Subject: Hand-cranked fruit crusher for home cider and wine makers

Hello,

We sell cellar equipment to people who press their own apples, pears and grapes. We need a hand-cranked crusher that turns whole fruit into pulp for the press. We expect to sell 3,000 a year. At our shop price it can cost us no more than 140 euros to make.

It is laid across an open tub or press basket, 500 to 800 mm across, with a wall up to 30 mm thick. The pulp must fall straight in. Anything that reaches below the rim has to pass outside the tub. Our customers tip in picking crates that are 400 mm wide at the end and hold about 12 kg, so the top should be no more than 400 mm above the tub's rim. One person lifts it on and off: 20 kg at most. Between seasons it goes into a space of 1,100 x 600 x 550 mm.

Apples come whole, 70 to 90 mm across. Grape pips, about 3 mm thick, must come through unbroken, because crushed pips make the juice bitter. Woody stalks up to 6 mm thick must pass without stopping the work. We would like 300 kg an hour at an easy 60 turns a minute.

One adult turns it with one hand, with about 60 N at most in normal work, while the other hand steadies the machine. When it jams, people shove: 130 N at the handle must break nothing.

It is hosed down as it stands and put away damp. Whatever touches fruit must be allowed for food contact (EC 1935/2004) and must not rust. Fingers must not be able to get into the drive.

Please send us a design that we can quote for.

Kind regards,
Purchasing, cellar equipment

---

**What the fruit and the hand ask for**

The jam sets the strength. I put the handle 195 mm from the axle, so 130 N gives 25 N·m; I design the drive for 30 N·m. For normal work I assume 10 N·m, to be tested.

**From a whole apple to pieces that rollers can bite**

1. **Knives above two small rollers.** Rollers alone would have to grip a 90 mm apple. Even with a friction coefficient of 1, that takes rollers of about 207 mm diameter. At the same force on the fruit they need 2.7 times the torque of 77 mm rollers, and so about 140 N at the handle. So knives split the fruit first.

2. **Seven knives on one shaft, working through a comb.** They are 3 mm stainless plates at 22 mm pitch, about 57 mm to the rounded tip. Each has two blades, and they are staggered so that a blade comes round every 25.7° (180/7) and the cuts don't add up. The comb is a 4 mm stainless shelf that holds the apple against the cut. Its slots are 12 mm wide, which leaves 4.5 mm each side of a knife for grape pips. The tips pass about 5 mm from the rollers (100.5 − 57 − 38.5).

3. **Fluted rollers, 77 mm across and 184 mm long.** A 30 mm piece would need a friction coefficient of 0.89 to enter smooth rollers of this size, which wet fruit doesn't offer. Twenty flutes, 4 mm deep, hook it instead. The axles are 80 mm apart, so two lands can never come closer than 3 mm. The gears hold a land opposite a flute, which gives about 4.8 mm for the pips.

**A gap that gives way without losing its gears**

4. **One roller is sprung.** A fixed gap would either stop on a 6 mm stalk or stand that wide all day and crush coarsely. The second roller runs in blocks that slide 4 mm, which opens the gap to about 8.2 mm. Each spring has 3.5 mm wire and a rate of about 50 N/mm. Squeezed from 56.5 to 48.5 mm, it holds 400 N, and 600 N at the end of the travel. I estimate that fruit and gears take under 300 N of this at 10 N·m, so the gap stays shut in normal work.

5. **Long gear teeth.** The roller gears have module 4 and 20 teeth, with a pressure angle of 14.5°. With an ordinary 4 mm addendum the contact ratio would fall to about 0.76 when the roller is back, and the drive would skip between teeth. With 5.75 mm it is 1.33 (16.2 mm of contact over a base pitch of 12.17 mm), and less if the roller skews.

6. **Moulded gears.** In a jam a roller tooth carries 30 N·m / 0.04 m = 750 N. Cut steel gears would shrug that off, but four per machine don't suit 140 euros. Glass-filled nylon does, with solid teeth 22 mm wide on the roller pair. A second pair, with 25 teeth, drives the knives. Two moulds make all four.

**Sitting on a tub that the wheel has to miss**

7. **Two rails, 940 mm long.** They overhang an 800 mm tub by 70 mm at each end. If one rail took 450 N in mid-span, the moment would be 90 N·m and the stress about 80 MPa. Stainless 304 tube, 30 x 20 x 1.5 mm, is strong enough, as it yields at about 210 MPa. Coated mild steel would be cheaper, but chips in it would rust above the pulp. The rails have no holes to let water in: the bearings sit on welded studs.

8. **The crank is a 420 mm disc that hangs 150 mm below the tub's rim.** With a 150 mm crank the working force would be 67 N. Raising the axle to keep the wheel above the rim would put the hopper's top at 490 mm. Hung low, the top is at 340 mm. There are 51 mm between the front rail and the wheel for the tub's wall. The disc stores only about 1 J at 60 turns a minute, so it is no real flywheel. I prefer it to a bare arm because only the grip, and no arm end, sweeps past the user's legs.

**Shedding juice**

9. **Folded hopper.** Four walls of 1 mm 304 sheet slope at 49° and 67°. The mouth is 561 x 383 mm inside the rim, and the hopper holds about 25 litres. Above the knives and comb that leaves room for about 13 kg of apples. Drawing it in one piece would need a large tool for 3,000 a year.

10. **Solid rollers with blind seats.** A through shaft would leave a long gap for juice. Instead a shaft is pressed 45 mm into the front end and a bought dowel pin into the back.

11. **Plastic bearings.** Acetal blocks and nylon bushes have 16.3 mm bores on 16 mm shafts, to leave room for swelling. They need only a drop of vegetable oil.

**How each family is made**

- Hopper walls, skirts, comb and gear guard: laser cut, folded, passivated; the hopper is TIG and spot welded. Bends have an inside radius of one thickness.
- Corner caps and knives: stamped; the caps are then pressed, the knives ground.
- Rails and cross members: sawn from 304 stock, welded, then pickled and passivated.
- Rollers: extruded aluminium, sawn, turned at the ends, anodised.
- Shafts: 304 bright bar, turned and cross-drilled; the roller shafts are knurled.
- Wheel: 2 mm S355 sheet, laser cut, pressed and coated. Hub: free-cutting steel, turned and zinc plated.
- Gears, blocks, bushes, brackets and grip: injection moulded, with draft and cored hollows.
- Springs: coiled from stainless wire.
- Bought: fasteners, studs, sleeves, dowels, circlips and rail plugs.

**Order of assembly**

1. Weld, pickle and passivate the frame; fit plugs and sleeves.
2. Press shafts and dowels into the rollers and slide on the blocks.
3. Set the fixed roller on its studs, then the sprung one with springs and brackets. Tighten the nuts and set an even gap.
4. Weld the hopper, and the knives to their shaft. Swing the shaft in through the front wall; fit bushes, circlips and comb.
5. Lower the hopper over the rollers and bolt down its two feet.
6. Pin on the gears; fit circlips and guard.
7. Fit hub and grip to the wheel, slide it on and tighten the lock bolt.

**The brief, line by line**

- Tub 500 to 800 mm, wall 30 mm: met, with 940 mm rails and 51 mm of room. The pulp falls straight in: the rollers lie inside the rails and cross members, with nothing under them.
- Top at most 400 mm above the rim: met, 340 mm.
- Crate 400 mm wide, 12 kg: the width is met, with a 561 mm opening. The room for about 13 kg is an estimate, and apples can't heap up under the lid, so a full crate is to be tried with it shut.
- Storage space: met, 946 x 511 x 490 mm over plugs, grip and wheel, without lid and clamps. Those may add at most 60 mm of height, 89 mm of depth and 154 mm of length.
- 20 kg: estimated at 17.4 kg without lid and clamps, to be weighed with them.
- Apples of 70 to 90 mm: to be tested. Fruit on the rising side of the knives may be carried over, and the last few apples may need a push with a stick, never a hand. Keeping hands out of the knives is missed: the hopper needs a lid that locks the wheel until it is shut, with a slot for the stick alone. Still to be worked out are a lock that reaches from the rim to the wheel and stands hosing, and a slot through which no finger reaches the knives, 130 mm below the rim.
- 3 mm pips: to be tested. The rollers pass them, with a gap of about 4.8 mm. The comb's 12 mm slots leave 4.5 mm each side of a knife ((12 − 3)/2), and still 3 mm if a knife sits 1.5 mm off centre. Slots of 7.5 mm would leave only 2.25 mm and might nip a few. 6 mm stalks: to be tested; there is room between the rollers, about 8.2 mm with one back, but the springs have to give way first. Before that the knives must cut any stalk that lies across them, as there are only 4.5 mm beside them and 5 mm at their tips; the torque for this has to be worked out. Stones stall the crank and must be kept out; turning back frees them. They could also bend the comb's bars, which are only 10 mm wide between the slots (22 − 12). The bars have to be calculated for a 130 N shove, and made thicker than 4 mm if they yield.
- 300 kg an hour: missed on a cautious estimate. A full nip would pass about 1,200 litres an hour; a fifth full gives some 220 kg. The target needs it 27 % full. Rollers 251 mm long would reach it (184 x 300/220), but at about 70 N on the handle (51 x 300/220). Would 220 kg an hour do?
- 60 N in work: 51 N at the assumed 10 N·m, to be tested.
- 130 N shove: to be tested. At 30 N·m I expect about 90 MPa at the gear roots, against 100 to 110 for wet material, and 60 against 65 in the front fixed block. Those margins are small, and the block's is under a tenth on an estimate: its 3 mm walls must be thickened, and the gear roots calculated for the worst mesh, before release. The machine lies loose on the tub, so the free hand must hold it. If that hand slips, nothing else holds the machine, and that need is missed. Clamps on the rails must grip the tub from outside; how they hold smooth walls on tubs of 500 to 800 mm, against 130 N upward at the handle, has to be worked out. With the lid they may add 2.6 kg (20 − 17.4).
- Hosing and food contact: fruit meets stainless steel, anodised aluminium and plastic; declarations are still to be collected. The frame can be splashed, so it is stainless 304 too. The coated wheel and zinc-plated hub hang outside the tub. How the machine drains and dries after hosing is to be tested.
- Fingers out of the drive: guarded, to be tested with a test finger.
- 140 euros: not costed yet, and it must be before release. The moulded gears, folded hopper and bought dowels serve it; the stainless frame adds to it, and the lid and clamps will too.

The model that follows doesn't have the lid or the clamps yet. Both hold up its release, as do the thicker block walls, the open sums and the costing above; the hourly output waits for your answer and a trial.

design.py (build123d, millimetres) builds the pieces and their assembly, and ends with product, the parts list, where each made piece names the folder of its shop programs. Its other words: bodies: what moves as one, the first standing still; joins: how the copies of a body hold; joints: a tree, each at 0 in the pose drawn; holds_by: the pair that keeps a setting, or hand, or load; stops: copies that meet at the end of a range; couples: gears, screws, belts and cables; springs: their two ends; order: each copy with the way it comes from, and how far; show: about six seconds of the product at work; stands: false if it is held, hung or bolted down; mounted: what a wall, door or bench holds; carries: the load of its use; yearly: how many are made in a year; spec: the ratings, loads, sizes and flows of such a product; turn: leaves its place by turning. Part 1 of 2:

FILE: design.py
"""Hand-cranked fruit crusher: a stainless hopper, knives and two fluted rollers on a pair of rails."""
from math import acos, atan2, cos, degrees, hypot, pi, radians, sin, tan

from build123d import *


# Frame. The rails' undersides are the seat on the tub, and the wheel hangs below them.
SEAT_Z = 150
RAIL_L, RAIL_W, RAIL_H, RAIL_Y = 940, 20, 30, 120
TUBE_WALL, TUBE_R = 1.5, 2
CROSS_W, CROSS_H, CROSS_WALL, CROSS_L = 25, 15, 2, 2 * RAIL_Y - RAIL_W  # a channel, open downward so that it drains
DECK_Z = SEAT_Z + RAIL_H  # every height below is measured from this top face of the rails
M6_HOLE, M8_HOLE, FOOT_HOLE, WASHER_T = 6.6, 9, 10, 1.6
STUD_FLANGE, STUD_FLANGE_H, STUD_HOLE = 7.5, 1.4, 8.5  # weld studs ISO 13918 PT M6, with the highest flange allowed

# Hopper, to its outer faces. Every bend has an inside radius of one thickness.
SHEET = 1
HOPPER_L, HOPPER_W, HOPPER_H = 610, 432, 308
RIM, LIP, LAP, LAP_FROM = 24, 12, 12, 22
THROAT_X, THROAT_Y, THROAT_H = 82, 95, 78
MOUTH_X, MOUTH_Y, RISE = HOPPER_L / 2 - RIM, HOPPER_W / 2 - RIM, HOPPER_H - THROAT_H
END_SLOPE = degrees(atan2(RISE, MOUTH_X - THROAT_X))
SIDE_SLOPE = degrees(atan2(RISE, MOUTH_Y - THROAT_Y))
CORNER = degrees(acos(cos(radians(END_SLOPE)) * cos(radians(SIDE_SLOPE))))
TONGUE = 20  # the end walls run on past the throat, down to the rollers
SKIRT_X, SKIRT_LAP, FOOT_X, FOOT_BOLT_X, FOOT_BOLT_Y, FOOT_STUD_L = 113, 20, 145, 130, 77, 16
SKIRT_SLOPE = degrees(atan2(THROAT_H, SKIRT_X - THROAT_X))
CAP_T, CAP_LEG, CAP_R, CAP_DEPTH = 0.8, 42, 18, 13

# Rollers and shafts
SHAFT_D, RUNNING_BORE = 16, 16.3  # cold-drawn bright bar h9, with room for wet plastic to swell
AXLE_X, AXLE_H, RETREAT = 40, 30, 4
ROLLER_D, ROLLER_L, FLUTE_R, FLUTE_DEPTH = 77, 184, 4.5, 4  # the lands stay 3 apart, however they meet
NECK_D, NECK_Y = 32, 109.7
SEAT_D, SEAT_L, SEAT_DRILL, STUB_L = 15.97, 45, 15.5, 70  # reamed blind seats: a knurled shaft is pressed into one, a dowel pin ISO 2338 into the other
SEAT_Y, SEAT_REAMED, SEAT_DRILLED = NECK_Y - SEAT_L, SEAT_L + 1, SEAT_L + 2
PIN_D, DOWEL_HOLE = 5, 5.1  # the gears' dowel pins ISO 8734 slip in
CLIP_GROOVE_D, CLIP_GROOVE_W = 15.2, 1.1  # for a circlip DIN 471 16 x 1

# Bearing blocks, with their bolts measured from the roller's axis
BLOCK_WALL, OIL_HOLE, DRAFT = 3, 3, 0.6
BLOCK_R, LEAN = RUNNING_BORE / 2 + BLOCK_WALL, tan(radians(DRAFT))
FIXED_BOLTS, SLIDE_BOLT = (-28, 28), -23
FIXED_BLEND, SLIDE_BLEND, FIXED_FLARE = 7.5, 2.5, 5  # the posts blend into the feet up to the washers, and the hollow flares under the larger blend
SPACER_D, SPACER_BORE, SPACER_H, SLOT_PLAY = 12, 8.2, 10, 0.3  # steel sleeves take the nuts' force off the plastic
SLIDE_FOOT, FOOT_DECK = SPACER_H - 0.3, 3.8  # the sliding foot runs free under its washer
SLOT_X = SLIDE_BOLT + (SLOT_PLAY - RETREAT) / 2
NOSE_L, NOSE_W, NOSE_H = 63.5, 18, 16  # the sliding block's nose runs in the bracket, and keeps the block from tipping
HEAD_SEAT, SPRING_SEAT, SPRING_PILOT, BOLT_SLOT = 15.5, 19.5, 3, 6.2
SPRING_OD, SPRING_WIRE, SPRING_COILS, SPRING_FREE = 18, 3.5, 9, 56.5  # 400 N each at rest, 600 N at the stop

# Adjuster bracket
BRACKET_X, BRACKET_L, BRACKET_W, BRACKET_H = 100, 48, 25, 42
BRACKET_POST, BRACKET_WALL, BRACKET_TOE, BRACKET_BOLT = 12, 4, 11, 33.5
BRACKET_FLOOR, BRACKET_CHANNEL, BRACKET_LIP = 5, 16, 4  # room for a socket between the ribs; two lips straddle the rail
SPRING_L = BRACKET_X + BRACKET_POST - BRACKET_WALL - AXLE_X - SPRING_SEAT

# Two pairs of equal gears, greased because like runs on like
# Long teeth at a low pressure angle keep a contact ratio of 1.1 with the idler skewed against one stop and all play taken up
MODULE, ROLLER_TEETH, KNIFE_TEETH, PRESSURE_ANGLE = 4, 20, 25, 14.5
FLUTES = ROLLER_TEETH  # so the rollers are in step whichever teeth mesh
ADDENDUM, DEDENDUM, BACKLASH = 5.75, 6.65, 0.7
ROLLER_GEAR_L, KNIFE_GEAR_L, ROLLER_GEAR_RIM, KNIFE_GEAR_RIM = 24, 14, 2.3, 2
GEAR_STEP, GEAR_WEB, GEAR_BORE, GEAR_HUB = 1, 3.2, 16.1, 23
GEAR_PIN_L, GEAR_PLAY, INNER_GEAR_Y = 40, 0.2, 131
OUTER_GEAR_Y = INNER_GEAR_Y + ROLLER_GEAR_L
CLIP_Y = OUTER_GEAR_Y + KNIFE_GEAR_L
INNER_PIN, OUTER_PIN = (y + (length - GEAR_WEB - PIN_D) / 2 - GEAR_PLAY for y, length in ((INNER_GEAR_Y, ROLLER_GEAR_L), (OUTER_GEAR_Y, KNIFE_GEAR_L)))
IDLER_FRONT, KNIFE_FRONT = OUTER_GEAR_Y + 4, CLIP_Y + 4
GUARD_X, GUARD_TOP_X, GUARD_LOW, GUARD_KNEE, GUARD_TOP, GUARD_Y = 100, 42, -27, 48, 184, 176
GUARD_T, GUARD_TAB, GUARD_STUD_X, GUARD_STUD_UP = 1.5, 22, 114, 20
SPOUT_HOLE, SPOUT_UP = 8, 20  # an oil can reaches the front bearings through the guard's roof

# Knives and comb
KNIFE_CENTRES = MODULE * KNIFE_TEETH + 0.5  # set wide, for the welded hopper's tolerance
KNIFE_BEARING = degrees(acos(AXLE_X / KNIFE_CENTRES))
KNIFE_H = AXLE_H + KNIFE_CENTRES * sin(radians(KNIFE_BEARING))
KNIVES, KNIFE_PITCH, KNIFE_T, KNIFE_R, KNIFE_HUB_R, KNIFE_HOOK = 7, 22, 3, 58, 18, 15
KNIFE_BEVEL, KNIFE_BEVEL_FROM = 25, 0.1  # its angle, and the share of the edge left blunt at the root
KNIFE_YS = [(i - (KNIVES - 1) / 2) * KNIFE_PITCH for i in range(KNIVES)]
KNIFE_ROOT, KNIFE_TIP = Vector(KNIFE_HUB_R, 0), Vector(KNIFE_R, 0).rotate(Axis.Z, KNIFE_HOOK)
KNIFE_BORE, KNIFE_BACK, KNIFE_TILT = SHAFT_D + 0.2, 116, 30  # the shaft is short enough to swing in through the front wall's hole
BUSH_D, BUSH_IN, BUSH_OUT, BUSH_FLANGE, BUSH_SCREW_X = 24, 18, 14, 4, 23
BUSH_ON_WALL = (KNIFE_H - THROAT_H) / sin(radians(SIDE_SLOPE))
BUSH_Y = THROAT_Y + BUSH_ON_WALL * cos(radians(SIDE_SLOPE))
KNIFE_CLIPS = [CLIP_Y, BUSH_Y + BUSH_OUT + 0.2, BUSH_Y - BUSH_IN - 0.2 - CLIP_GROOVE_W]  # the front bush alone locates the shaft
COMB_T, COMB_ON_WALL, COMB_FLANGE, COMB_L, COMB_SLOPE = 4, 26, 30, 70, 10  # so short that an apple against the wall is still in the knives' reach
COMB_SLOT_W, COMB_SLOT_L, COMB_EAR = 12, 36, 8.5  # wide enough for grape pips to pass beside a knife
COMB_SCREWS = [(y, COMB_ON_WALL + 16) for y in (-70, 0, 70)]

# Flywheel: the (radius, height, blend) of each step of its front face, from the boss to the turned-back rim
WHEEL_D, WHEEL_Y, BOSS_H, BEAD_H, CRANK_R = 420, 183, 25, 30, 195
WHEEL_T, WHEEL_EDGE_H = 2, 12
WHEEL_STEPS = [(25, BOSS_H, 12), (40, 16, 6), (64, 16, 8), (96, 9, 6), (111, 9, 8), (141, 0, 6), (163, 11, 6), (179, BEAD_H, 19), (WHEEL_D / 2 - 1, BEAD_H, 7)]
HUB_AF, HUB_HEX, HUB_D, HUB_L, HUB_BORE, HUB_Y = 27, 7, 24, 32, 16.03, WHEEL_Y + BOSS_H
HUB_THREAD, HUB_PITCH, HUB_TAIL, HUB_FLATS = 22, 1.5, 18, 19.6  # M22 x 1.5 with two driving flats
LOCK_AT, LOCK_ANGLE, DRIVE_FRONT = 23, 130, 246
HUB_TURN = LOCK_ANGLE - 90  # the lock bolt stands in line with a flat of the hexagon
LOCK_L, LOCK_RECESS, LOCK_FLOOR = 20, 6.2, 4  # the lock bolt is tightened onto the flat floor of a recess in the shaft, this far from its axis
GRIP_D, GRIP_L, GRIP_HEAD = 26, 80, 8
GRIP_WALL, GRIP_BORE, GRIP_PLAY, GRIP_GAP = 3, 8.4, 0.4, 0.8

# Timing: half a tooth and half a flute out of step with the drive shaft, whose pins lie along the lock bolt
IDLER_TURN = 180 + 180 / ROLLER_TEETH - LOCK_ANGLE
KNIFE_TURN = 2 * KNIFE_BEARING - LOCK_ANGLE + 180 - 180 / KNIFE_TEETH

LOW, HIGH = (Align.CENTER, Align.CENTER, Align.MIN), (Align.CENTER, Align.CENTER, Align.MAX)
FROM_LEFT = (Align.MIN, Align.CENTER)

# Outer faces of the right end wall and the front side wall: origin at the throat, y up the slope, z inward
END_FACE = Plane(Pos(THROAT_X, 0, THROAT_H) * Rot(0, 0, -90) * Rot(END_SLOPE, 0, 0))
SIDE_FACE = Plane(Pos(0, -THROAT_Y, THROAT_H) * Rot(0, 0, 180) * Rot(SIDE_SLOPE, 0, 0))
# Underside of the comb's shelf: origin where it bends up onto the end wall, fingers toward -y
COMB_SHELF = Plane(END_FACE.location * Pos(0, COMB_ON_WALL, SHEET + 2 * COMB_T) * Rot(COMB_SLOPE - END_SLOPE, 0, 0) * Pos(0, 0, -2 * COMB_T))


# Frame

def make_rail():
    with BuildPart() as rail:
        with BuildSketch(Plane.YZ):
            RectangleRounded(RAIL_W, RAIL_H, TUBE_R)
            offset(amount=-TUBE_WALL, mode=Mode.SUBTRACT)
        extrude(amount=RAIL_L / 2, both=True)
    return rail.part


def make_cross_member():
    """The back of the channel lies on z = 0, and its legs point to +z."""
    with BuildPart() as member:
        Box(CROSS_L, CROSS_W, CROSS_H, align=LOW)
        with Locations((0, 0, CROSS_WALL)):
            Box(CROSS_L, CROSS_W - 2 * CROSS_WALL, CROSS_H, align=LOW, mode=Mode.SUBTRACT)
        with GridLocations(2 * FOOT_BOLT_Y, 0, 2, 1):
            Cylinder(M8_HOLE / 2, CROSS_WALL, align=LOW, mode=Mode.SUBTRACT)
    return member.part


# Sheet metal features

def setback(angle, radius=SHEET):
    """From the sharp corner to where a bend of that radius begins."""
    return radius * tan(radians(angle / 2))


def plate(plane, outline, t=SHEET, radius=0):
    """A flat. A radius rounds all its corners but those on the bend that it starts from."""
    with BuildSketch(plane) as flat:
        Polygon(*outline, align=None)
        if radius:
            fillet(flat.vertices().filter_by(lambda v: v.Y > 0.01), radius)
    extrude(flat.sketch, t, dir=plane.z_dir)


def fold(plane, a, b, angle, t=SHEET):
    """A bend along the edge a-b, which has the metal on its right. Gives the next flat's plane: x along the edge, y outward."""
    a, b = plane.from_local_coords(a), plane.from_local_coords(b)
    up, centre = plane.z_dir * t, 2 * t if angle > 0 else -t
    revolve(Face(Wire.make_polygon([a, b, b + up, a + up])), Axis(a + plane.z_dir * centre, (b - a) * angle), abs(angle))
    return Plane(Plane(a, b - a, plane.z_dir).location * Pos(0, 0, centre) * Rot(angle, 0, 0) * Pos(0, 0, -centre))


def flange(plane, a, b, angle, length, t=SHEET):
    """A bend and a square-ended flat. Gives its plane and its free edge, for the next flange."""
    plane, width = fold(plane, a, b, angle, t), (Vector(b) - Vector(a)).length
    plate(plane, [(0, 0), (width, 0), (width, length), (0, length)], t)
    return plane, (0, length), (width, length)


def rim(plane, a, b, slope):
    """The top edge of a wall, folded out and down."""
    top = flange(plane, a, b, -slope, RIM - setback(slope) - 2 * SHEET)
    flange(*top, -90, LIP - 2 * SHEET)


# Hopper

def make_end_wall():
    length = hypot(RISE, MOUTH_X - THROAT_X)
    spread, top = (MOUTH_Y - THROAT_Y) / length, length - setback(END_SLOPE)
    narrow = THROAT_Y - (SHEET / sin(radians(CORNER)) + setback(CORNER)) * hypot(1, spread)
    wide = narrow + spread * top
    with BuildPart() as wall:
        plate(END_FACE, [(-narrow, -TONGUE), (narrow, -TONGUE), (narrow, 0), (wide, top), (-wide, top), (-narrow, 0)])
        rim(END_FACE, (-wide, top), (wide, top), END_SLOPE)
    return wall.part


def make_comb_wall():
    with BuildPart() as wall:
        add(make_end_wall())
        with Locations(END_FACE), Locations(COMB_SCREWS):
            Cylinder(M6_HOLE / 2, SHEET, align=LOW, mode=Mode.SUBTRACT)
    return wall.part


def make_side_wall():
    length = hypot(RISE, MOUTH_Y - THROAT_Y)
    spread, low, top = (MOUTH_X - THROAT_X) / length, setback(90 - SIDE_SLOPE), length - setback(SIDE_SLOPE)
    narrow = THROAT_X - (setback(CORNER, 2 * SHEET) - SHEET / sin(radians(CORNER))) * hypot(1, spread)
    knee, lap_foot, lap_head, brim = ((narrow + spread * up, up) for up in (low, LAP_FROM, top - LAP, top))
    drop, flare = THROAT_H - low, 1 / tan(radians(SKIRT_SLOPE))
    with BuildPart() as wall:
        plate(SIDE_FACE, [(0, low), knee, brim, (0, top)])
        flange(SIDE_FACE, lap_head, lap_foot, CORNER, LAP)
        rim(SIDE_FACE, (0, top), brim, SIDE_SLOPE)
        # The upright cheek closes the roller housing and is notched for the rollers' necks
        cheek = Plane(fold(SIDE_FACE, knee, (0, low), SIDE_SLOPE - 90).location * Pos(knee[0], 0))
        plate(cheek, [(0, 0), (-knee[0], 0), (-THROAT_X - (low + 4) * flare, 4), (-SKIRT_X + 4 * flare, drop - 4), (0, drop - 4)])
        with BuildSketch(cheek), Locations((-AXLE_X - RETREAT / 2, drop)):
            SlotCenterToCenter(2 * AXLE_H, NECK_D + RETREAT + 3, rotation=90)
        with BuildSketch(SIDE_FACE), Locations((BUSH_SCREW_X, BUSH_ON_WALL)):
            Circle(M6_HOLE / 2)
        extrude(amount=SHEET, mode=Mode.SUBTRACT)
        mirror(about=Plane.YZ)
        with BuildSketch(SIDE_FACE), Locations((0, BUSH_ON_WALL - SHEET / 2 / tan(radians(SIDE_SLOPE)))):
            SlotOverall(BUSH_D / sin(radians(SIDE_SLOPE)) + 1, BUSH_D + 0.4, rotation=90)
        extrude(amount=SHEET, mode=Mode.SUBTRACT)
    return wall.part


def make_skirt():
    turn, lap = 180 - SKIRT_SLOPE - END_SLOPE, Plane(END_FACE.location * Rot(180, 0, 0))
    upper, lower = setback(turn, 2 * SHEET), setback(SKIRT_SLOPE, 2 * SHEET)
    with BuildPart() as skirt:
        plate(lap, [(-THROAT_Y, -SKIRT_LAP), (THROAT_Y, -SKIRT_LAP), (THROAT_Y, -upper), (-THROAT_Y, -upper)])
        slope = flange(lap, (-THROAT_Y, -upper), (THROAT_Y, -upper), turn, hypot(SKIRT_X - THROAT_X, THROAT_H) - upper - lower)
        foot = flange(*slope, SKIRT_SLOPE, FOOT_X - SKIRT_X - lower - 2 * SHEET)
        flange(*foot, -90, LIP - 2 * SHEET)
        with Locations((FOOT_BOLT_X, 0)), GridLocations(0, 2 * FOOT_BOLT_Y, 1, 2):
            Cylinder(FOOT_HOLE / 2, SHEET, align=LOW, mode=Mode.SUBTRACT)
    return skirt.part


def rim_corner(grow, reach=2 * CAP_LEG, depth=2 * CAP_DEPTH):
    """The rounded corner of the rim, grown all round. The sharp corner of its top face is the origin."""
    with BuildPart() as corner:
        with Locations((grow, grow, grow)):
            Box(reach + grow, reach + grow, depth + grow, align=Align.MAX)
        fillet(corner.edges().filter_by(Axis.Z).sort_by_distance((0, 0, 0))[0], CAP_R + grow)
        fillet(corner.edges().group_by(Axis.Z)[-1].filter_by(lambda e: min(e.center().X, e.center().Y) > 1 - reach), 2 * SHEET + grow)
    return corner.part


def make_corner_cap():
    with BuildPart() as cap:
        add(rim_corner(CAP_T, CAP_LEG, CAP_DEPTH))
        add(rim_corner(0), mode=Mode.SUBTRACT)
        with BuildSketch(), Locations((SHEET - RIM, SHEET - RIM)):
            RectangleRounded(CAP_LEG, CAP_LEG, 2, align=Align.MAX)
        extrude(amount=CAP_T, mode=Mode.SUBTRACT)
    return cap.part


def make_comb():
    """A slotted shelf from wall to wall, open underneath. Its ears lie on the side walls, under a screw of each knife bush."""
    wall = SIDE_FACE.offset(SHEET + 2 * COMB_T)

    def edge(y):
        """Where an ear's bend begins."""
        middle = wall.to_local_coords(COMB_SHELF.from_local_coords((0, y, 2 * COMB_T)))
        return -middle.Z / COMB_SHELF.x_dir.dot(wall.z_dir), y

    root, heel, toe = edge(0), edge(-COMB_T), edge(-COMB_L)
    with BuildPart() as comb:
        plate(COMB_SHELF, [(0, 0), (0, -COMB_L), toe, root], COMB_T)
        flange(COMB_SHELF, (0, 0), (root[0] - COMB_T, 0), END_SLOPE - COMB_SLOPE, COMB_FLANGE, COMB_T)
        ear = fold(COMB_SHELF, heel, toe, COMB_SHELF.z_dir.get_angle(wall.z_dir), COMB_T)
        x, y, _ = ear.to_local_coords(SIDE_FACE.from_local_coords((-BUSH_SCREW_X, BUSH_ON_WALL)))
        length = (Vector(toe) - Vector(heel)).length
        plate(ear, [(0, 0), (length, 0), (length, y / 4), (x + COMB_EAR, y - COMB_EAR), (x + COMB_EAR, y + COMB_EAR), (x - COMB_EAR, y + COMB_EAR), (0, y / 2)], COMB_T, COMB_T)
        with Locations(ear), Locations((x, y)):
            Cylinder(M6_HOLE / 2, COMB_T, align=LOW, mode=Mode.SUBTRACT)
        mirror(about=Plane.XZ)
        with BuildSketch(COMB_SHELF), Locations([(y, -COMB_L) for y in KNIFE_YS]):
            SlotOverall(2 * COMB_SLOT_L, COMB_SLOT_W, rotation=90)
        with BuildSketch(END_FACE.offset(SHEET)), Locations(COMB_SCREWS):
            Circle(M6_HOLE / 2)
        extrude(amount=COMB_T, mode=Mode.SUBTRACT)
    return comb.part

def make_guard():
    foot, knee, shoulder, crown = (-GUARD_X, GUARD_LOW), (-GUARD_X, GUARD_KNEE), (-GUARD_TOP_X, GUARD_TOP), (0, GUARD_TOP)
    roof = Vector(shoulder) - Vector(knee)
    relief = roof.normalized() * GUARD_T
    tall, slant, bend = GUARD_KNEE - GUARD_LOW - GUARD_T, roof.length - 2 * GUARD_T, (THROAT_H - GUARD_KNEE) / roof.normalized().Y - GUARD_T
    to_rail = GUARD_Y - RAIL_Y - RAIL_W / 2 - 4 * GUARD_T
    at_throat, at_top = (GUARD_Y - THROAT_Y - 4 * GUARD_T - (h - THROAT_H) / tan(radians(SIDE_SLOPE)) for h in (THROAT_H, GUARD_TOP))
    turn_up = setback(180 - SIDE_SLOPE, 2 * GUARD_T)
    to_wall = at_top + 2 * GUARD_T - GUARD_T / tan(radians(SIDE_SLOPE)) - turn_up
    with BuildPart() as guard:
        plate(Plane.XY, [(0, GUARD_LOW), foot, knee, shoulder, crown], GUARD_T)
        side = fold(Plane.XY, foot, (-GUARD_X, GUARD_KNEE - GUARD_T), -90, GUARD_T)
        plate(side, [(0, 0), (tall, 0), (tall, to_rail), (0, to_rail)], GUARD_T)
        flange(side, (0, to_rail), (GUARD_TAB, to_rail), 90, GUARD_TAB - 2 * GUARD_T, GUARD_T)
        slope = fold(Plane.XY, Vector(knee) + relief, Vector(shoulder) - relief, -90, GUARD_T)
        plate(slope, [(0, 0), (slant, 0), (slant, at_top), (bend, at_throat), (0, at_throat)], GUARD_T)
        with Locations(slope), Locations((SPOUT_UP, GUARD_Y - RAIL_Y - 2 * GUARD_T)):
            Cylinder(SPOUT_HOLE / 2, GUARD_T, align=LOW, mode=Mode.SUBTRACT)
        # A third tab, turned up from the top, is bolted to the hopper's side wall
        top, _, end = flange(Plane.XY, (GUARD_T - GUARD_TOP_X, GUARD_TOP), crown, -90, to_wall, GUARD_T)
        tab, *_ = flange(top, (end[0] - GUARD_TAB / 2, to_wall), end, 180 - SIDE_SLOPE, GUARD_STUD_UP + 9 - turn_up, GUARD_T)
        with BuildSketch(tab), Locations((GUARD_TAB / 2, GUARD_STUD_UP - turn_up - 2.5)):
            SlotCenterToCenter(5, STUD_HOLE, rotation=90)
        extrude(amount=GUARD_T, mode=Mode.SUBTRACT)
        flange(Plane.XY, (0, GUARD_LOW), (GUARD_T - GUARD_X, GUARD_LOW), -90, to_rail + GUARD_T, GUARD_T)
        with Locations((-GUARD_STUD_X, GUARD_LOW + GUARD_TAB / 2)):
            Cylinder(STUD_HOLE / 2, GUARD_Y, mode=Mode.SUBTRACT)
        mirror(about=Plane.YZ)
        # A tongue keeps fingers out above the rail; on the other side the bracket does
        plate(side, [(2 - GUARD_LOW, to_rail), (tall, to_rail), (tall, at_throat), (2 - GUARD_LOW, at_throat)], GUARD_T)
        with Locations((-AXLE_X, AXLE_H)):
            Cylinder(SHAFT_D / 2 + 3, GUARD_T, align=LOW, mode=Mode.SUBTRACT)
    return guard.part


# Rollers, shafts and knives: each lies along z, with +z toward the wheel

def roller_section():
    with BuildSketch() as section:
        Circle(ROLLER_D / 2)
        with PolarLocations(ROLLER_D / 2 - FLUTE_DEPTH + FLUTE_R, FLUTES, 180 / FLUTES):
            Circle(FLUTE_R, mode=Mode.SUBTRACT)
        fillet(section.vertices().filter_by(lambda v: abs(v.Y) > 0.1 and hypot(v.X, v.Y) > ROLLER_D / 2 - 0.1), 1)
    return section.sketch

def make_roller():
    """Solid between its two seats, so that no hollow or gap holds juice."""
    seat, drill = SEAT_D / 2, SEAT_DRILL / 2
    with BuildPart() as roller:
        Cylinder(NECK_D / 2, 2 * NECK_Y)
        chamfer(roller.edges().filter_by(GeomType.CIRCLE), 0.5)
        extrude(roller_section(), ROLLER_L / 2, both=True)
        for end in (1, -1):
            with BuildSketch(Plane.XZ):
                depths = [(0, 0), (seat + 0.5, 0), (seat, 0.5), (seat, SEAT_REAMED), (drill, SEAT_REAMED), (drill, SEAT_DRILLED), (0, SEAT_DRILLED + drill * tan(radians(31)))]
                Polygon(*[(r, end * (NECK_Y - depth)) for r, depth in depths], align=None)
            revolve(axis=Axis.Z, mode=Mode.SUBTRACT)
    return roller.part


def shaft(back, front, grooves, pins):
    with BuildPart() as bar:
        with Locations((0, 0, back)):
            Cylinder(SHAFT_D / 2, front - back, align=LOW)
        chamfer(bar.edges().filter_by(GeomType.CIRCLE), 1)
        with BuildSketch(*[Plane.XY.offset(z) for z in grooves]):
            Circle(SHAFT_D)
            Circle(CLIP_GROOVE_D / 2, mode=Mode.SUBTRACT)
        extrude(amount=CLIP_GROOVE_W, mode=Mode.SUBTRACT)
        with Locations([(0, 0, z) for z in pins]):
            Cylinder(DOWEL_HOLE / 2, SHAFT_D, rotation=(0, 90, 0), mode=Mode.SUBTRACT)
    return bar.part


def make_drive_shaft():
    with BuildPart() as bar:
        add(shaft(SEAT_Y, DRIVE_FRONT, [CLIP_Y], [INNER_PIN, OUTER_PIN]))
        with BuildSketch(Plane.YZ.offset(LOCK_FLOOR)), Locations((0, HUB_Y + LOCK_AT)):
            Circle(LOCK_RECESS / 2)
        extrude(amount=SHAFT_D, mode=Mode.SUBTRACT)
    return bar.part


def make_idler_shaft():
    return shaft(SEAT_Y, IDLER_FRONT, [OUTER_GEAR_Y], [INNER_PIN])


def make_knife_shaft():
    return shaft(-KNIFE_BACK, KNIFE_FRONT, KNIFE_CLIPS, [OUTER_PIN])


def knife_outline():
    """Two hooked blades, each with a straight edge and a round back."""
    with BuildSketch() as outline:
        with BuildLine():
            for turn in (0, 180):
                root, tip, heel = (p.rotate(Axis.Z, turn) for p in (KNIFE_ROOT, KNIFE_TIP, Vector(0, -KNIFE_HUB_R)))
                RadiusArc(heel, tip, -0.8 * KNIFE_R)
                Line(tip, root)
                RadiusArc(root, -heel, -KNIFE_HUB_R)
        make_face()
        fillet(outline.vertices().filter_by(lambda v: abs(v.X) > 1), 1.5)
        Circle(KNIFE_BORE / 2, mode=Mode.SUBTRACT)
    return outline.sketch


def make_knife():
    edge = KNIFE_TIP - KNIFE_ROOT
    across = Plane(KNIFE_ROOT + edge * KNIFE_BEVEL_FROM, edge.rotate(Axis.Z, 90), edge)
    with BuildPart() as knife:
        extrude(knife_outline(), KNIFE_T)
        with BuildSketch(across, Plane(Rot(0, 0, 180) * across.location)):
            Polygon((0, 0), (0, KNIFE_T), (-KNIFE_T / tan(radians(KNIFE_BEVEL)), KNIFE_T), align=None)
        extrude(amount=edge.length, mode=Mode.SUBTRACT)
    return knife.part


# Mouldings

def block_body(bolts, end, foot, blend):
    """A plummer block on a foot that reaches past its two bolts."""
    length = bolts[1] - bolts[0] + 2 * end
    with BuildPart() as body:
        with BuildSketch(Plane.XZ) as side:
            Polygon((-BLOCK_R - AXLE_H * LEAN, 0), (BLOCK_R + AXLE_H * LEAN, 0), (BLOCK_R, AXLE_H), (-BLOCK_R, AXLE_H), align=None)
            with Locations((0, AXLE_H)):
                Circle(BLOCK_R)
            with Locations((bolts[0] - end, 0)):
                Rectangle(length, foot, align=Align.MIN)
            fillet(side.vertices().filter_by(lambda v: abs(v.Y - foot) < 0.01 and abs(v.X) < BLOCK_R + 1), blend)
        extrude(amount=RAIL_W / 2, both=True)
        with BuildSketch(), Locations((sum(bolts) / 2, 0)):
            RectangleRounded(length, RAIL_W, 8)
        extrude(amount=AXLE_H + 2 * BLOCK_R, taper=DRAFT, mode=Mode.INTERSECT)
    return body.part


def block_hollow(bolts, foot):
    """The cored hollow under the bearing, and under the foot from bolt to bolt."""
    with BuildPart() as hollow:
        with BuildSketch():
            RectangleRounded(RUNNING_BORE + 1, RAIL_W - 2 * BLOCK_WALL, 2)
        extrude(amount=AXLE_H, taper=DRAFT)
        with BuildSketch(), Locations((bolts[0], 0)):
            RectangleRounded(bolts[1] - bolts[0], RAIL_W - 2 * BLOCK_WALL + 0.2, 2, align=FROM_LEFT)
        extrude(amount=foot - FOOT_DECK, taper=DRAFT)
        with Locations((0, 0, AXLE_H)):
            Cylinder(BLOCK_R, RAIL_W, rotation=(90, 0, 0), mode=Mode.SUBTRACT)
    return hollow.part


def bearing_bore():
    with Locations((0, 0, AXLE_H)):
        Cylinder(RUNNING_BORE / 2, RAIL_W, rotation=(90, 0, 0), mode=Mode.SUBTRACT)
        Cylinder(OIL_HOLE / 2, 2 * BLOCK_R, align=LOW, mode=Mode.SUBTRACT)


def fixed_hollow():
    with BuildPart() as hollow:
        add(block_hollow(FIXED_BOLTS, SPACER_H))
        for up, flare, inset in ((0, FIXED_FLARE, 0.1), (FIXED_FLARE, 0, 0.2)):
            with BuildSketch(Plane.XY.offset(SPACER_H - FOOT_DECK + up)):
                RectangleRounded(RUNNING_BORE + 2 * flare, RAIL_W - 2 * (BLOCK_WALL + inset), 2)
        loft()
    return hollow.part


def make_fixed_block():
    with BuildPart() as block:
        add(block_body(FIXED_BOLTS, 10, SPACER_H, FIXED_BLEND))
        add(fixed_hollow(), mode=Mode.SUBTRACT)
        bearing_bore()
        with BuildSketch(), Locations([(x, 0) for x in FIXED_BOLTS]):
            Circle((SPACER_D + SLOT_PLAY) / 2)
        extrude(amount=SPACER_H, taper=-DRAFT, mode=Mode.SUBTRACT)
    return block.part


def sliding_hollow():
    """The cored hollows under the bearing, the trap for the bolt's head and the nose."""
    with BuildPart() as hollow:
        add(block_hollow((SLOT_X, 0), SLIDE_FOOT))
        with BuildSketch(), Locations((BLOCK_R, 0)):
            RectangleRounded(HEAD_SEAT - BLOCK_R, NOSE_W - 2 * BLOCK_WALL, 1.5, align=FROM_LEFT)
        extrude(amount=AXLE_H - 6 - BLOCK_WALL, taper=DRAFT)
        with BuildSketch(), Locations((SPRING_SEAT, 0)):
            RectangleRounded(NOSE_L - SPRING_SEAT - BLOCK_WALL, NOSE_W - 2 * BLOCK_WALL, 1.5, align=FROM_LEFT)
        extrude(amount=NOSE_H - BLOCK_WALL, taper=DRAFT)
    return hollow.part


def bolt_slot():
    with BuildPart() as slot:
        with BuildSketch(Plane.YZ.offset(HEAD_SEAT - 0.5)), Locations((0, AXLE_H + SPRING_OD / 2)):
            SlotCenterToCenter(SPRING_OD, BOLT_SLOT, rotation=90)
        extrude(amount=SPRING_SEAT)
    return slot.part


def make_sliding_block():
    with BuildPart() as block:
        add(block_body((SLOT_X, SPRING_SEAT - 13), 13, SLIDE_FOOT, SLIDE_BLEND))
        with BuildSketch():
            RectangleRounded(SPRING_SEAT + (AXLE_H - 6) * LEAN, RAIL_W - 1.5, 2, align=FROM_LEFT)
        extrude(amount=AXLE_H + SPRING_OD / 2, taper=DRAFT)
        with BuildSketch():
            RectangleRounded(NOSE_L, NOSE_W, 1, align=FROM_LEFT)
        extrude(amount=NOSE_H, taper=DRAFT)
        add(sliding_hollow(), mode=Mode.SUBTRACT)
        bearing_bore()
        # The adjuster bolt drops into a trap that keeps its head from turning, and a pilot centres the spring
        with BuildSketch(Plane.XY.offset(AXLE_H - 6)), Locations((BLOCK_R, 0)):
            RectangleRounded(HEAD_SEAT - BLOCK_R, 10.2, 0.5, align=FROM_LEFT)
        extrude(amount=SPRING_OD, taper=-DRAFT, mode=Mode.SUBTRACT)
        with Locations(Pos(SPRING_SEAT, 0, AXLE_H) * Rot(0, 90, 0)):
            Cylinder(SPRING_OD / 2 - SPRING_WIRE - 0.5, 2 * SPRING_PILOT)
        add(bolt_slot(), mode=Mode.SUBTRACT)
        with BuildSketch(), Locations((SLOT_X, 0)):
            SlotCenterToCenter(RETREAT, SPACER_D + SLOT_PLAY)
        extrude(amount=SLIDE_FOOT, taper=-DRAFT, mode=Mode.SUBTRACT)
    return block.part


def bracket_pocket():
    """The hollows for the spring and, below it, the sliding block's nose, and the hole for the adjuster bolt"""
    with BuildPart() as pocket:
        with BuildSketch(Plane.YZ.offset(BRACKET_POST - BRACKET_WALL)):
            with Locations((0, AXLE_H)):
                RectangleRounded(SPRING_OD + 0.8, SPRING_OD + 0.8, 2)
            Rectangle(NOSE_W + SLOT_PLAY, NOSE_H + SLOT_PLAY, align=(Align.CENTER, Align.MIN))
        extrude(amount=-BRACKET_POST, taper=-DRAFT)
        with Locations((BRACKET_POST / 2, 0, AXLE_H)):
            Cylinder(M6_HOLE / 2, BRACKET_POST + 1, rotation=(0, 90, 0))
    return pocket.part


def make_bracket():
    back = BRACKET_POST + (AXLE_H - 5) * LEAN
    with BuildPart() as bracket:
        with BuildSketch():
            RectangleRounded(BRACKET_L, BRACKET_W, 2, align=FROM_LEFT)
        extrude(amount=BRACKET_H, taper=DRAFT)
        with BuildSketch(Plane.XZ) as side:
            Polygon((0, 0), (BRACKET_L, 0), (BRACKET_L, BRACKET_TOE), (BRACKET_L - 5, BRACKET_TOE), (back - AXLE_H * LEAN, AXLE_H), (back - BRACKET_H * LEAN, BRACKET_H), (0, BRACKET_H), align=None)
            fillet(side.vertices().group_by(Axis.Y)[-1], 2.5)
        extrude(amount=BRACKET_W, both=True, mode=Mode.INTERSECT)
        with BuildSketch(Plane.XY.offset(BRACKET_FLOOR)), Locations((back - BRACKET_FLOOR * LEAN, 0)):
            Rectangle(BRACKET_L, BRACKET_CHANNEL, align=FROM_LEFT)
        extrude(amount=BRACKET_H, taper=-DRAFT, mode=Mode.SUBTRACT)
        add(bracket_pocket(), mode=Mode.SUBTRACT)
        with Locations((BRACKET_BOLT, 0)):
            Cylinder(M6_HOLE / 2, BRACKET_FLOOR, align=LOW, mode=Mode.SUBTRACT)
            Cylinder(STUD_HOLE / 2, STUD_FLANGE_H + 0.2, align=LOW, mode=Mode.SUBTRACT)
        lip = (BRACKET_W - RAIL_W - SLOT_PLAY) / 2
        with BuildSketch(), Locations((2, 0)), GridLocations(0, BRACKET_W - lip, 1, 2):
            Rectangle(BRACKET_POST, lip, align=FROM_LEFT)
        extrude(amount=-BRACKET_LIP, taper=DRAFT)
    return bracket.part


def drafted_bore(d, below, above, land):
    """A bore along z that is straight for a land each side of the middle, and opens a little toward both ends."""
    lean = tan(radians(1))
    with BuildSketch(Plane.XZ) as section:
        Polygon((0, -below), (d / 2 + (below - land) * lean, -below), (d / 2, -land), (d / 2, land), (d / 2 + (above - land) * lean, above), (0, above), align=None)
    revolve(section.sketch, Axis.Z, mode=Mode.SUBTRACT)


BUSH_SEAT = Plane(Rot(90 - SIDE_SLOPE, 0, 0))


def make_knife_bush():
    """A bush whose flange leans with the side wall."""
    radius = BUSH_D / 2
    with BuildPart() as spigot:
        with Locations((0, 0, -BUSH_IN)):
            Cone(radius - BUSH_IN * LEAN, radius + BUSH_OUT * LEAN, BUSH_IN + BUSH_OUT, align=LOW)
        split(bisect_by=BUSH_SEAT.offset(BUSH_FLANGE / 2), keep=Keep.BOTTOM)
    with BuildPart() as bush:
        with BuildSketch(Plane.XY.offset(-BUSH_IN)):
            SlotOverall(2 * BUSH_SCREW_X + 24, BUSH_D + 12)
        extrude(amount=BUSH_IN + BUSH_OUT, taper=2)
        split(bisect_by=BUSH_SEAT.offset(BUSH_FLANGE), keep=Keep.BOTTOM)
        with Locations((0, 0, -BUSH_IN)):
            Cone(radius + BUSH_IN * LEAN, radius - BUSH_OUT * LEAN, BUSH_IN + BUSH_OUT, align=LOW)
        split(bisect_by=BUSH_SEAT)
        add(spigot.part)
        drafted_bore(RUNNING_BORE, BUSH_IN, BUSH_OUT, 4)
        with Locations(BUSH_SEAT.from_local_coords((0, 0, BUSH_FLANGE / 2))), GridLocations(2 * BUSH_SCREW_X, 0, 2, 1):
            Cylinder(7.5 / 2, BUSH_OUT, mode=Mode.SUBTRACT)
    return bush.part


def gear_outline(teeth, z):
    """The drafted teeth at that height, with round roots; two arcs follow the involute of each flank."""
    pitch, thinner = MODULE * teeth / 2, z * LEAN
    base, root, tip = pitch * cos(radians(PRESSURE_ANGLE)), pitch - DEDENDUM - thinner, pitch + ADDENDUM - thinner

    def flank(r):
        involute = [tan(a) - a for a in (acos(base / pitch), acos(min(base / r, 1)))]
        return degrees(((pi * MODULE - BACKLASH) / 4 - thinner) / pitch + involute[0] - involute[1])

    def at(r, angle):
        return Vector(r, 0).rotate(Axis.Z, angle)

    radii = [root + 2.5, pitch - 1.2, pitch + 0.5, pitch + ADDENDUM / 2, tip]
    with BuildSketch(Plane.XY.offset(z)) as outline:
        with BuildLine():
            for middle in (360 * i / teeth for i in range(teeth)):
                rising, falling = ([at(r, middle + side * flank(r)) for r in radii] for side in (-1, 1))
                for points in (rising[:3], rising[2:], falling[:3], falling[2:]):
                    ThreePointArc(points)
                Line(rising[-1], falling[-1])
                ThreePointArc(falling[0], at(root, middle + 180 / teeth), at(radii[0], middle + 360 / teeth - flank(radii[0])))
        make_face()
    return outline.sketch


def gear(teeth, length, rim_wall):
    """Solid teeth on a closed rim, with web and hub. Either face has a slot that takes the shaft's cross pin and keeps it in,
    so the gears of a pair face opposite ways, and the draft of their teeth evens out."""
    face, depth = length - 2 * GEAR_STEP, (length - GEAR_WEB) / 2
    with BuildPart() as wheel:
        loft([gear_outline(teeth, z) for z in (-face / 2, face / 2)], ruled=True)
        for web in (Plane.XY.offset(GEAR_WEB / 2), Plane.XY.reverse().offset(GEAR_WEB / 2)):
            with BuildSketch(web):
                Circle(MODULE * teeth / 2 - DEDENDUM - rim_wall)
            extrude(amount=depth, taper=-1, mode=Mode.SUBTRACT)
            with BuildSketch(web):
                Circle(GEAR_HUB / 2)
            extrude(amount=depth, taper=1)
            with BuildSketch(web):
                RectangleRounded(GEAR_PIN_L + 8, PIN_D + 8, 4)
            extrude(amount=depth, taper=1)
            with BuildSketch(web):
                RectangleRounded(GEAR_PIN_L + 1, PIN_D + 0.2, 0.5)
            extrude(amount=depth, taper=-DRAFT, mode=Mode.SUBTRACT)
        drafted_bore(GEAR_BORE, length / 2, length / 2, length / 4)
    return wheel.part


def make_roller_gear():
    return gear(ROLLER_TEETH, ROLLER_GEAR_L, ROLLER_GEAR_RIM)


def make_knife_gear():
    return gear(KNIFE_TEETH, KNIFE_GEAR_L, KNIFE_GEAR_RIM)


def grip_hollow():
    """Four ribs run on the bolt, and the nut lies in the open end"""
    inside, ribs = GRIP_D / 2 - GRIP_WALL, GRIP_L - 2 * GRIP_HEAD - GRIP_WALL
    with BuildPart() as hollow:
        Cone(inside + GRIP_HEAD * LEAN, inside, GRIP_HEAD, align=LOW)
        with BuildSketch(Plane.XY.offset(GRIP_HEAD)):
            Circle(inside)
            with PolarLocations(0, 2, angular_range=180):
                Rectangle(GRIP_D, 1.6, mode=Mode.SUBTRACT)
            Circle(GRIP_BORE / 2 + ribs * LEAN)
        extrude(amount=ribs, taper=DRAFT)
        with Locations((0, 0, GRIP_HEAD + ribs)):
            Cylinder(GRIP_BORE / 2, GRIP_WALL, align=LOW)
    return hollow.part


def make_grip():
    with BuildPart() as grip:
        Cone(GRIP_D / 2, GRIP_D / 2 - GRIP_L * LEAN, GRIP_L, align=LOW)
        fillet(grip.edges().sort_by(Axis.Z)[-1], 2)
        add(grip_hollow(), mode=Mode.SUBTRACT)
        with BuildSketch(Plane.XY.offset(GRIP_L)):
            Circle(8)
        extrude(amount=-GRIP_HEAD, taper=2, mode=Mode.SUBTRACT)
    return grip.part


# Flywheel and hub

def wheel_section():
    with BuildSketch(Plane.XZ) as section:
        with BuildLine():
            FilletPolyline((0, BOSS_H), *[step[:2] for step in WHEEL_STEPS], (WHEEL_D / 2, WHEEL_EDGE_H), radius=[step[2] for step in WHEEL_STEPS])
            offset(amount=WHEEL_T, side=Side.RIGHT)
        make_face()
    return section.sketch


def double_d(play=0):
    with BuildSketch() as section:
        Circle((HUB_THREAD + play) / 2)
        Rectangle(HUB_FLATS + play, HUB_AF, mode=Mode.INTERSECT)
    return section.sketch


def make_flywheel():
    with BuildPart() as wheel:
        revolve(wheel_section(), Axis.Z)
        with BuildSketch():
            add(double_d(0.3), rotation=HUB_TURN)
            with Locations((0, -CRANK_R)):
                Circle(GRIP_BORE / 2)
        extrude(amount=BEAD_H, mode=Mode.SUBTRACT)
    return wheel.part


def make_hub():
    with BuildPart() as hub:
        with BuildSketch():
            RegularPolygon(HUB_AF / 2, 6, major_radius=False)
        extrude(amount=HUB_HEX)
        Cylinder(HUB_D / 2, HUB_L, align=LOW)
        Cylinder(HUB_THREAD / 2, HUB_TAIL, align=HIGH)
        ends = hub.edges().filter_by(GeomType.CIRCLE).sort_by(Axis.Z)
        chamfer([ends[0], ends[-1]], 1)
        with GridLocations(HUB_FLATS + HUB_AF, 0, 2, 1):
            Box(HUB_AF, HUB_AF, HUB_TAIL, align=HIGH, mode=Mode.SUBTRACT)
        Cylinder(HUB_BORE / 2, 2 * HUB_L, mode=Mode.SUBTRACT)
        with Locations((0, 0, LOCK_AT)):
            Cylinder(3, HUB_D, rotation=(-90, 0, 0), align=LOW, mode=Mode.SUBTRACT)
    return hub.part


def ring(outside, inside, height):
    with BuildPart() as piece:
        Cylinder(outside / 2, height, align=LOW)
        Cylinder(inside / 2, height, align=LOW, mode=Mode.SUBTRACT)
    return piece.part


def make_spring():
    return ring(SPRING_OD, SPRING_OD - 2 * SPRING_WIRE, SPRING_L)

# Standard parts

def hexagon(flats, height):
    with BuildPart() as piece:
        with BuildSketch():
            RegularPolygon(flats / 2, 6, major_radius=False)
        extrude(amount=height)
    return piece.part


def hex_bolt(length):
    with BuildPart() as bolt:
        add(hexagon(10, 4))
        Cylinder(3, length, align=HIGH)
    return bolt.part


def stud(length):
    with BuildPart() as piece:
        Cylinder(3, length, align=LOW)
        Cylinder(STUD_FLANGE / 2, STUD_FLANGE_H, align=LOW)
    return piece.part


def make_weld_screw():
    with BuildPart() as screw:
        Cylinder(4, FOOT_STUD_L, align=LOW)
        Cylinder(9, 3.2, align=HIGH)
    return screw.part


def make_stub_axle():
    with BuildPart() as pin:
        Cylinder(SHAFT_D / 2, STUB_L, align=LOW)
        chamfer(pin.edges().filter_by(GeomType.CIRCLE), 1.6)
    return pin.part


def round_screw(d, length, head_d, head_h, blend, key):
    with BuildPart() as screw:
        Cylinder(head_d / 2, head_h, align=LOW)
        fillet(screw.edges().sort_by(Axis.Z)[-1], blend)
        add(Pos(0, 0, head_h / 2) * hexagon(key, head_h), mode=Mode.SUBTRACT)
        Cylinder(d / 2, length, align=HIGH)
    return screw.part


def nut(d, collar=0):
    flats, height = {6: (10, 5.2), 8: (13, 6.8), HUB_THREAD: (32, 11)}[d]
    with BuildPart() as piece:
        add(hexagon(flats, height))
        Cylinder(0.45 * flats, height + collar, align=LOW)
        Cylinder(d / 2, height + collar, align=LOW, mode=Mode.SUBTRACT)
    return piece.part


def make_circlip():
    with BuildPart() as clip:
        add(ring(19.6, CLIP_GROOVE_D, 1))
        Box(12, 2, 2, align=(Align.MIN, Align.CENTER, Align.MIN), mode=Mode.SUBTRACT)
    return clip.part


def make_rail_plug():
    with BuildPart() as plug:
        with BuildSketch():
            RectangleRounded(RAIL_H, RAIL_W, TUBE_R)
        extrude(amount=3)
        fillet(plug.edges().group_by(Axis.Z)[-1], 1.5)
        with BuildSketch():
            RectangleRounded(RAIL_H - 2 * TUBE_WALL, RAIL_W - 2 * TUBE_WALL, TUBE_R - TUBE_WALL)
            offset(amount=-2, mode=Mode.SUBTRACT)
        extrude(amount=-12)
    return plug.part


if __name__ == "__main__":
    DECK, FACING, FLIP, ALONG_X = Pos(0, 0, DECK_Z), Rot(90, 0, 0), Rot(180, 0, 0), Rot(0, 90, 0)
    BOTH, HALF_TURNS = (-1, 1), (DECK, DECK * Rot(0, 0, 180))
    WHEEL = DECK * Pos(-AXLE_X, 0, AXLE_H) * FACING
    DRIVE = WHEEL * Rot(0, 0, LOCK_ANGLE)
    IDLER = DECK * Pos(AXLE_X, 0, AXLE_H) * FACING * Rot(0, 0, IDLER_TURN)
    ROTOR = DECK * Pos(0, 0, KNIFE_H) * FACING * Rot(0, 0, KNIFE_TURN)
    CRANK = WHEEL * Pos(0, -CRANK_R, WHEEL_Y + BEAD_H)
    RAILS = [DECK * Pos(0, s * RAIL_Y) for s in BOTH]
    ADJUSTERS = [rail * Pos(AXLE_X, 0, AXLE_H) * ALONG_X for rail in RAILS]
    FEET = [DECK * Pos(x * FOOT_BOLT_X, y * FOOT_BOLT_Y) for x in BOTH for y in BOTH]
    BLOCK_XS = [*(x - AXLE_X for x in FIXED_BOLTS), AXLE_X + SLIDE_BOLT]
    BLOCK_STUDS, HEELS = ([rail * Pos(x, 0) for x in xs for rail in RAILS] for xs in (BLOCK_XS, [BRACKET_X + BRACKET_BOLT]))
    COMB_HOLES = [HALF_TURNS[1] * END_FACE.location * Pos(p) for p in COMB_SCREWS]

    BUSH_HOLES, EAR_HOLES = ([side * SIDE_FACE.location * Pos(s * x, BUSH_ON_WALL) for side, s in zip(HALF_TURNS, BOTH)] for x in (BUSH_SCREW_X, -BUSH_SCREW_X))
    GUARD_HOLES = [RAILS[0] * Pos(s * GUARD_STUD_X, -RAIL_W / 2, GUARD_LOW + GUARD_TAB / 2) * FACING for s in BOTH]
    GUARD_HOLES += [DECK * SIDE_FACE.location * Pos(0, (GUARD_TOP + GUARD_T - THROAT_H) / sin(radians(SIDE_SLOPE)) + GUARD_STUD_UP) * FLIP]
    STOP_AT = BRACKET_X + BRACKET_POST - AXLE_X

    def z(distance):
        return Pos(0, 0, distance)

    rail, side_wall, skirt, cap, knife, roller = make_rail(), make_side_wall(), make_skirt(), make_corner_cap(), make_knife(), make_roller()
    roller_gear, knife_gear, washer_8, lock_nut_8 = make_roller_gear(), make_knife_gear(), ring(16, 8.4, WASHER_T), nut(8, 2.4)
    washer, lock_nut, gear_pin = ring(12, 6.4, WASHER_T), nut(6, 1.8), Cylinder(PIN_D / 2, GEAR_PIN_L, rotation=(0, 90, 0))
    button, long_button = (round_screw(6, length, 10.5, 3.3, 2.8, 4) for length in (16, 20))
    assembly = Compound(children=[
        *[at * z(-RAIL_H / 2) * rail for at in RAILS],  # Rail
        *[DECK * Pos(s * FOOT_BOLT_X, 0) * Rot(180, 0, 90) * make_cross_member() for s in BOTH],  # Cross member
        *[at * Pos(s * RAIL_L / 2, 0, -RAIL_H / 2) * Rot(0, s * 90, 0) * make_rail_plug() for s in BOTH for at in RAILS],  # Rail plug
        *[at * side_wall for at in HALF_TURNS],  # Side wall
        DECK * make_end_wall(),  # End wall-1
        HALF_TURNS[1] * make_comb_wall(),  # Comb wall-1
        *[at * skirt for at in HALF_TURNS],  # Skirt
        *[DECK * Pos(x * HOPPER_L / 2, y * HOPPER_W / 2, HOPPER_H + SHEET) * Rot(0, 0, 90 * i) * cap for i, (x, y) in enumerate([(1, 1), (-1, 1), (-1, -1), (1, -1)])],  # Corner cap
        *[at * z(-CROSS_WALL) * make_weld_screw() for at in FEET],  # Foot stud
        *[at * z(SHEET) * washer_8 for at in FEET],  # Foot washer
        *[at * z(SHEET + WASHER_T) * lock_nut_8 for at in FEET],  # Foot nut
        HALF_TURNS[1] * make_comb(),  # Comb-1
        *[at * z(SHEET + COMB_T) * button for at in COMB_HOLES],  # Comb screw
        *[at * FLIP * washer for at in COMB_HOLES],  # Comb washer
        *[at * FLIP * z(WASHER_T) * lock_nut for at in COMB_HOLES],  # Comb nut
        *[at * Pos(0, -BUSH_Y, KNIFE_H) * FACING * make_knife_bush() for at in HALF_TURNS],  # Knife bush
        *[at * z(SHEET) * button for at in BUSH_HOLES],  # Bush screw
        *[at * z(SHEET + COMB_T) * long_button for at in EAR_HOLES],  # Ear screw
        *[at * FLIP * z(BUSH_FLANGE) * washer for at in BUSH_HOLES + EAR_HOLES],  # Bush washer
        *[at * FLIP * z(BUSH_FLANGE + WASHER_T) * lock_nut for at in BUSH_HOLES + EAR_HOLES],  # Bush nut
        ROTOR * make_knife_shaft(),  # Knife shaft-1
        *[ROTOR * z(y - KNIFE_T / 2) * Rot(0, 0, 3 * i * 180 / KNIVES) * knife for i, y in enumerate(KNIFE_YS)],  # Knife
        DRIVE * make_drive_shaft(),  # Drive shaft-1
        IDLER * make_idler_shaft(),  # Idler shaft-1
        *[at * roller for at in (DRIVE, IDLER)],  # Roller
        *[at * FLIP * z(SEAT_Y) * make_stub_axle() for at in (DRIVE, IDLER)],  # Stub axle
        *[at * Pos(-AXLE_X, 0) * make_fixed_block() for at in RAILS],  # Fixed block
        *[at * Pos(AXLE_X, 0) * make_sliding_block() for at in RAILS],  # Sliding block
        *[at * stud(20) for at in BLOCK_STUDS],  # Block stud
        *[at * ring(SPACER_D, SPACER_BORE, SPACER_H) for at in BLOCK_STUDS],  # Block sleeve
        *[at * z(SPACER_H) * ring(18, 6.4, WASHER_T) for at in BLOCK_STUDS],  # Wide washer
        *[at * z(SPACER_H + WASHER_T) * lock_nut for at in BLOCK_STUDS],  # Block nut
        *[at * Pos(BRACKET_X, 0) * make_bracket() for at in RAILS],  # Bracket
        *[at * stud(20) for at in HEELS],  # Bracket stud
        *[at * z(BRACKET_FLOOR) * washer for at in HEELS],  # Bracket washer
        *[at * z(BRACKET_FLOOR + WASHER_T) * lock_nut for at in HEELS],  # Bracket nut
        *[at * z(HEAD_SEAT) * FLIP * hex_bolt(70) for at in ADJUSTERS],  # Adjuster bolt
        *[at * z(SPRING_SEAT) * make_spring() for at in ADJUSTERS],  # Spring
        *[at * z(STOP_AT) * lock_nut for at in ADJUSTERS],  # Gap nut
        DRIVE * z(INNER_GEAR_Y + ROLLER_GEAR_L / 2) * roller_gear,  # Drive gear-1
        IDLER * z(INNER_GEAR_Y + ROLLER_GEAR_L / 2) * FLIP * roller_gear,  # Idler gear-1
        DRIVE * z(OUTER_GEAR_Y + KNIFE_GEAR_L / 2) * knife_gear,  # Knife drive gear-1
        ROTOR * z(OUTER_GEAR_Y + KNIFE_GEAR_L / 2) * FLIP * knife_gear,  # Knife gear-1
        *[at * z(y) * gear_pin for at, y in ((DRIVE, INNER_PIN), (DRIVE, OUTER_PIN), (IDLER, INNER_PIN), (ROTOR, OUTER_PIN))],  # Gear pin
        *[at * make_circlip() for at in (DRIVE * z(CLIP_Y), IDLER * z(OUTER_GEAR_Y), *(ROTOR * z(y) for y in KNIFE_CLIPS))],  # Circlip
        DECK * FACING * z(GUARD_Y - GUARD_T) * make_guard(),  # Guard-1
        *[at * stud(12) for at in GUARD_HOLES],  # Guard stud
        *[at * z(GUARD_T) * washer for at in GUARD_HOLES],  # Guard washer
        *[at * z(GUARD_T + WASHER_T) * lock_nut for at in GUARD_HOLES],  # Guard nut
        WHEEL * z(WHEEL_Y) * make_flywheel(),  # Flywheel-1
        WHEEL * z(HUB_Y) * Rot(0, 0, HUB_TURN) * make_hub(),  # Hub-1
        DRIVE * z(HUB_Y - WHEEL_T) * FLIP * ring(39, 23, 3),  # Hub washer-1
        DRIVE * z(HUB_Y - WHEEL_T - 3) * FLIP * nut(HUB_THREAD),  # Hub nut-1
        DRIVE * Pos(LOCK_FLOOR + LOCK_L, 0, HUB_Y + LOCK_AT) * ALONG_X * hex_bolt(LOCK_L),  # Lock bolt-1
        CRANK * z(GRIP_GAP) * make_grip(),  # Grip-1
        CRANK * z(GRIP_GAP + GRIP_L - GRIP_HEAD + GRIP_PLAY) * round_screw(8, 90, 13, GRIP_HEAD, 0.8, 6),  # Grip bolt-1
        *[at * washer_8 for at in (CRANK, CRANK * z(-WHEEL_T) * FLIP)],  # Grip washer
        CRANK * z(WASHER_T) * nut(8),  # Grip nut-1
        CRANK * z(-WHEEL_T - WASHER_T) * FLIP * lock_nut_8,  # Grip lock nut-1
    ])


def copies(name, *numbers):
    return [f"{name}-{n}" for n in numbers]


def put(names, way=None, travel=60):
    return {"put": [names] if isinstance(names, str) else names} | ({"from": list(way), "travel": travel} if way else {})


def slip(names, lift, *moves):
    """Brought in from the side, then dropped over a stud."""
    return {"put": names, "path": [(0, 0, lift), *moves]}


def made(folder, material, finish):
    return {"folder": folder, "material": material, "finish": finish}


def bought(name, finish="stainless steel", **more):
    return {"bought": name, "finish": finish, "material": "stainless steel 304"} | more


def welded(name, d, pitch, length, start):
    return bought(f"{name} M{d} x {length}", threads=[{"male": True, "d": d, "pitch": pitch, "from": [0, 0, length], "to": [0, 0, start]}])


STAINLESS = "stainless steel 304", "stainless steel"
UP, DOWN, LEFT, RIGHT, FRONT, BACK = (0, 0, 1), (0, 0, -1), (-1, 0, 0), (1, 0, 0), (0, -1, 0), (0, 1, 0)
DRIVE_X, IDLER_X, ROTOR_X = (Vector(1, 0, 0).rotate(Axis.Y, -turn) for turn in (LOCK_ANGLE, IDLER_TURN, KNIFE_TURN))
COMB_IN, FRONT_IN, BACK_IN = END_FACE.z_dir.rotate(Axis.Z, 180), SIDE_FACE.z_dir, SIDE_FACE.z_dir.rotate(Axis.Z, 180)
COMB_OUT, TILTED = END_FACE.y_dir.rotate(Axis.Z, 180), Vector(BACK).rotate(Axis.X, KNIFE_TILT)
AXLE_Z, FOUR, SIX = DECK_Z + AXLE_H, range(1, 5), range(1, 7)
STUDS = {f"Rail-{n}": [*copies("Block stud", n, n + 2, n + 4), f"Bracket stud-{n}"] for n in (1, 2)}
HUB_SCREW = {"d": HUB_THREAD, "pitch": HUB_PITCH}

product = {
    "name": "Hand-cranked fruit crusher",
    "yearly": 3000,
    "pieces": {
        "Rail": made("rail", *STAINLESS),
        "Cross member": made("cross_member", *STAINLESS),
        "Side wall": made("side_wall", *STAINLESS),
        "End wall": made("end_wall", *STAINLESS),
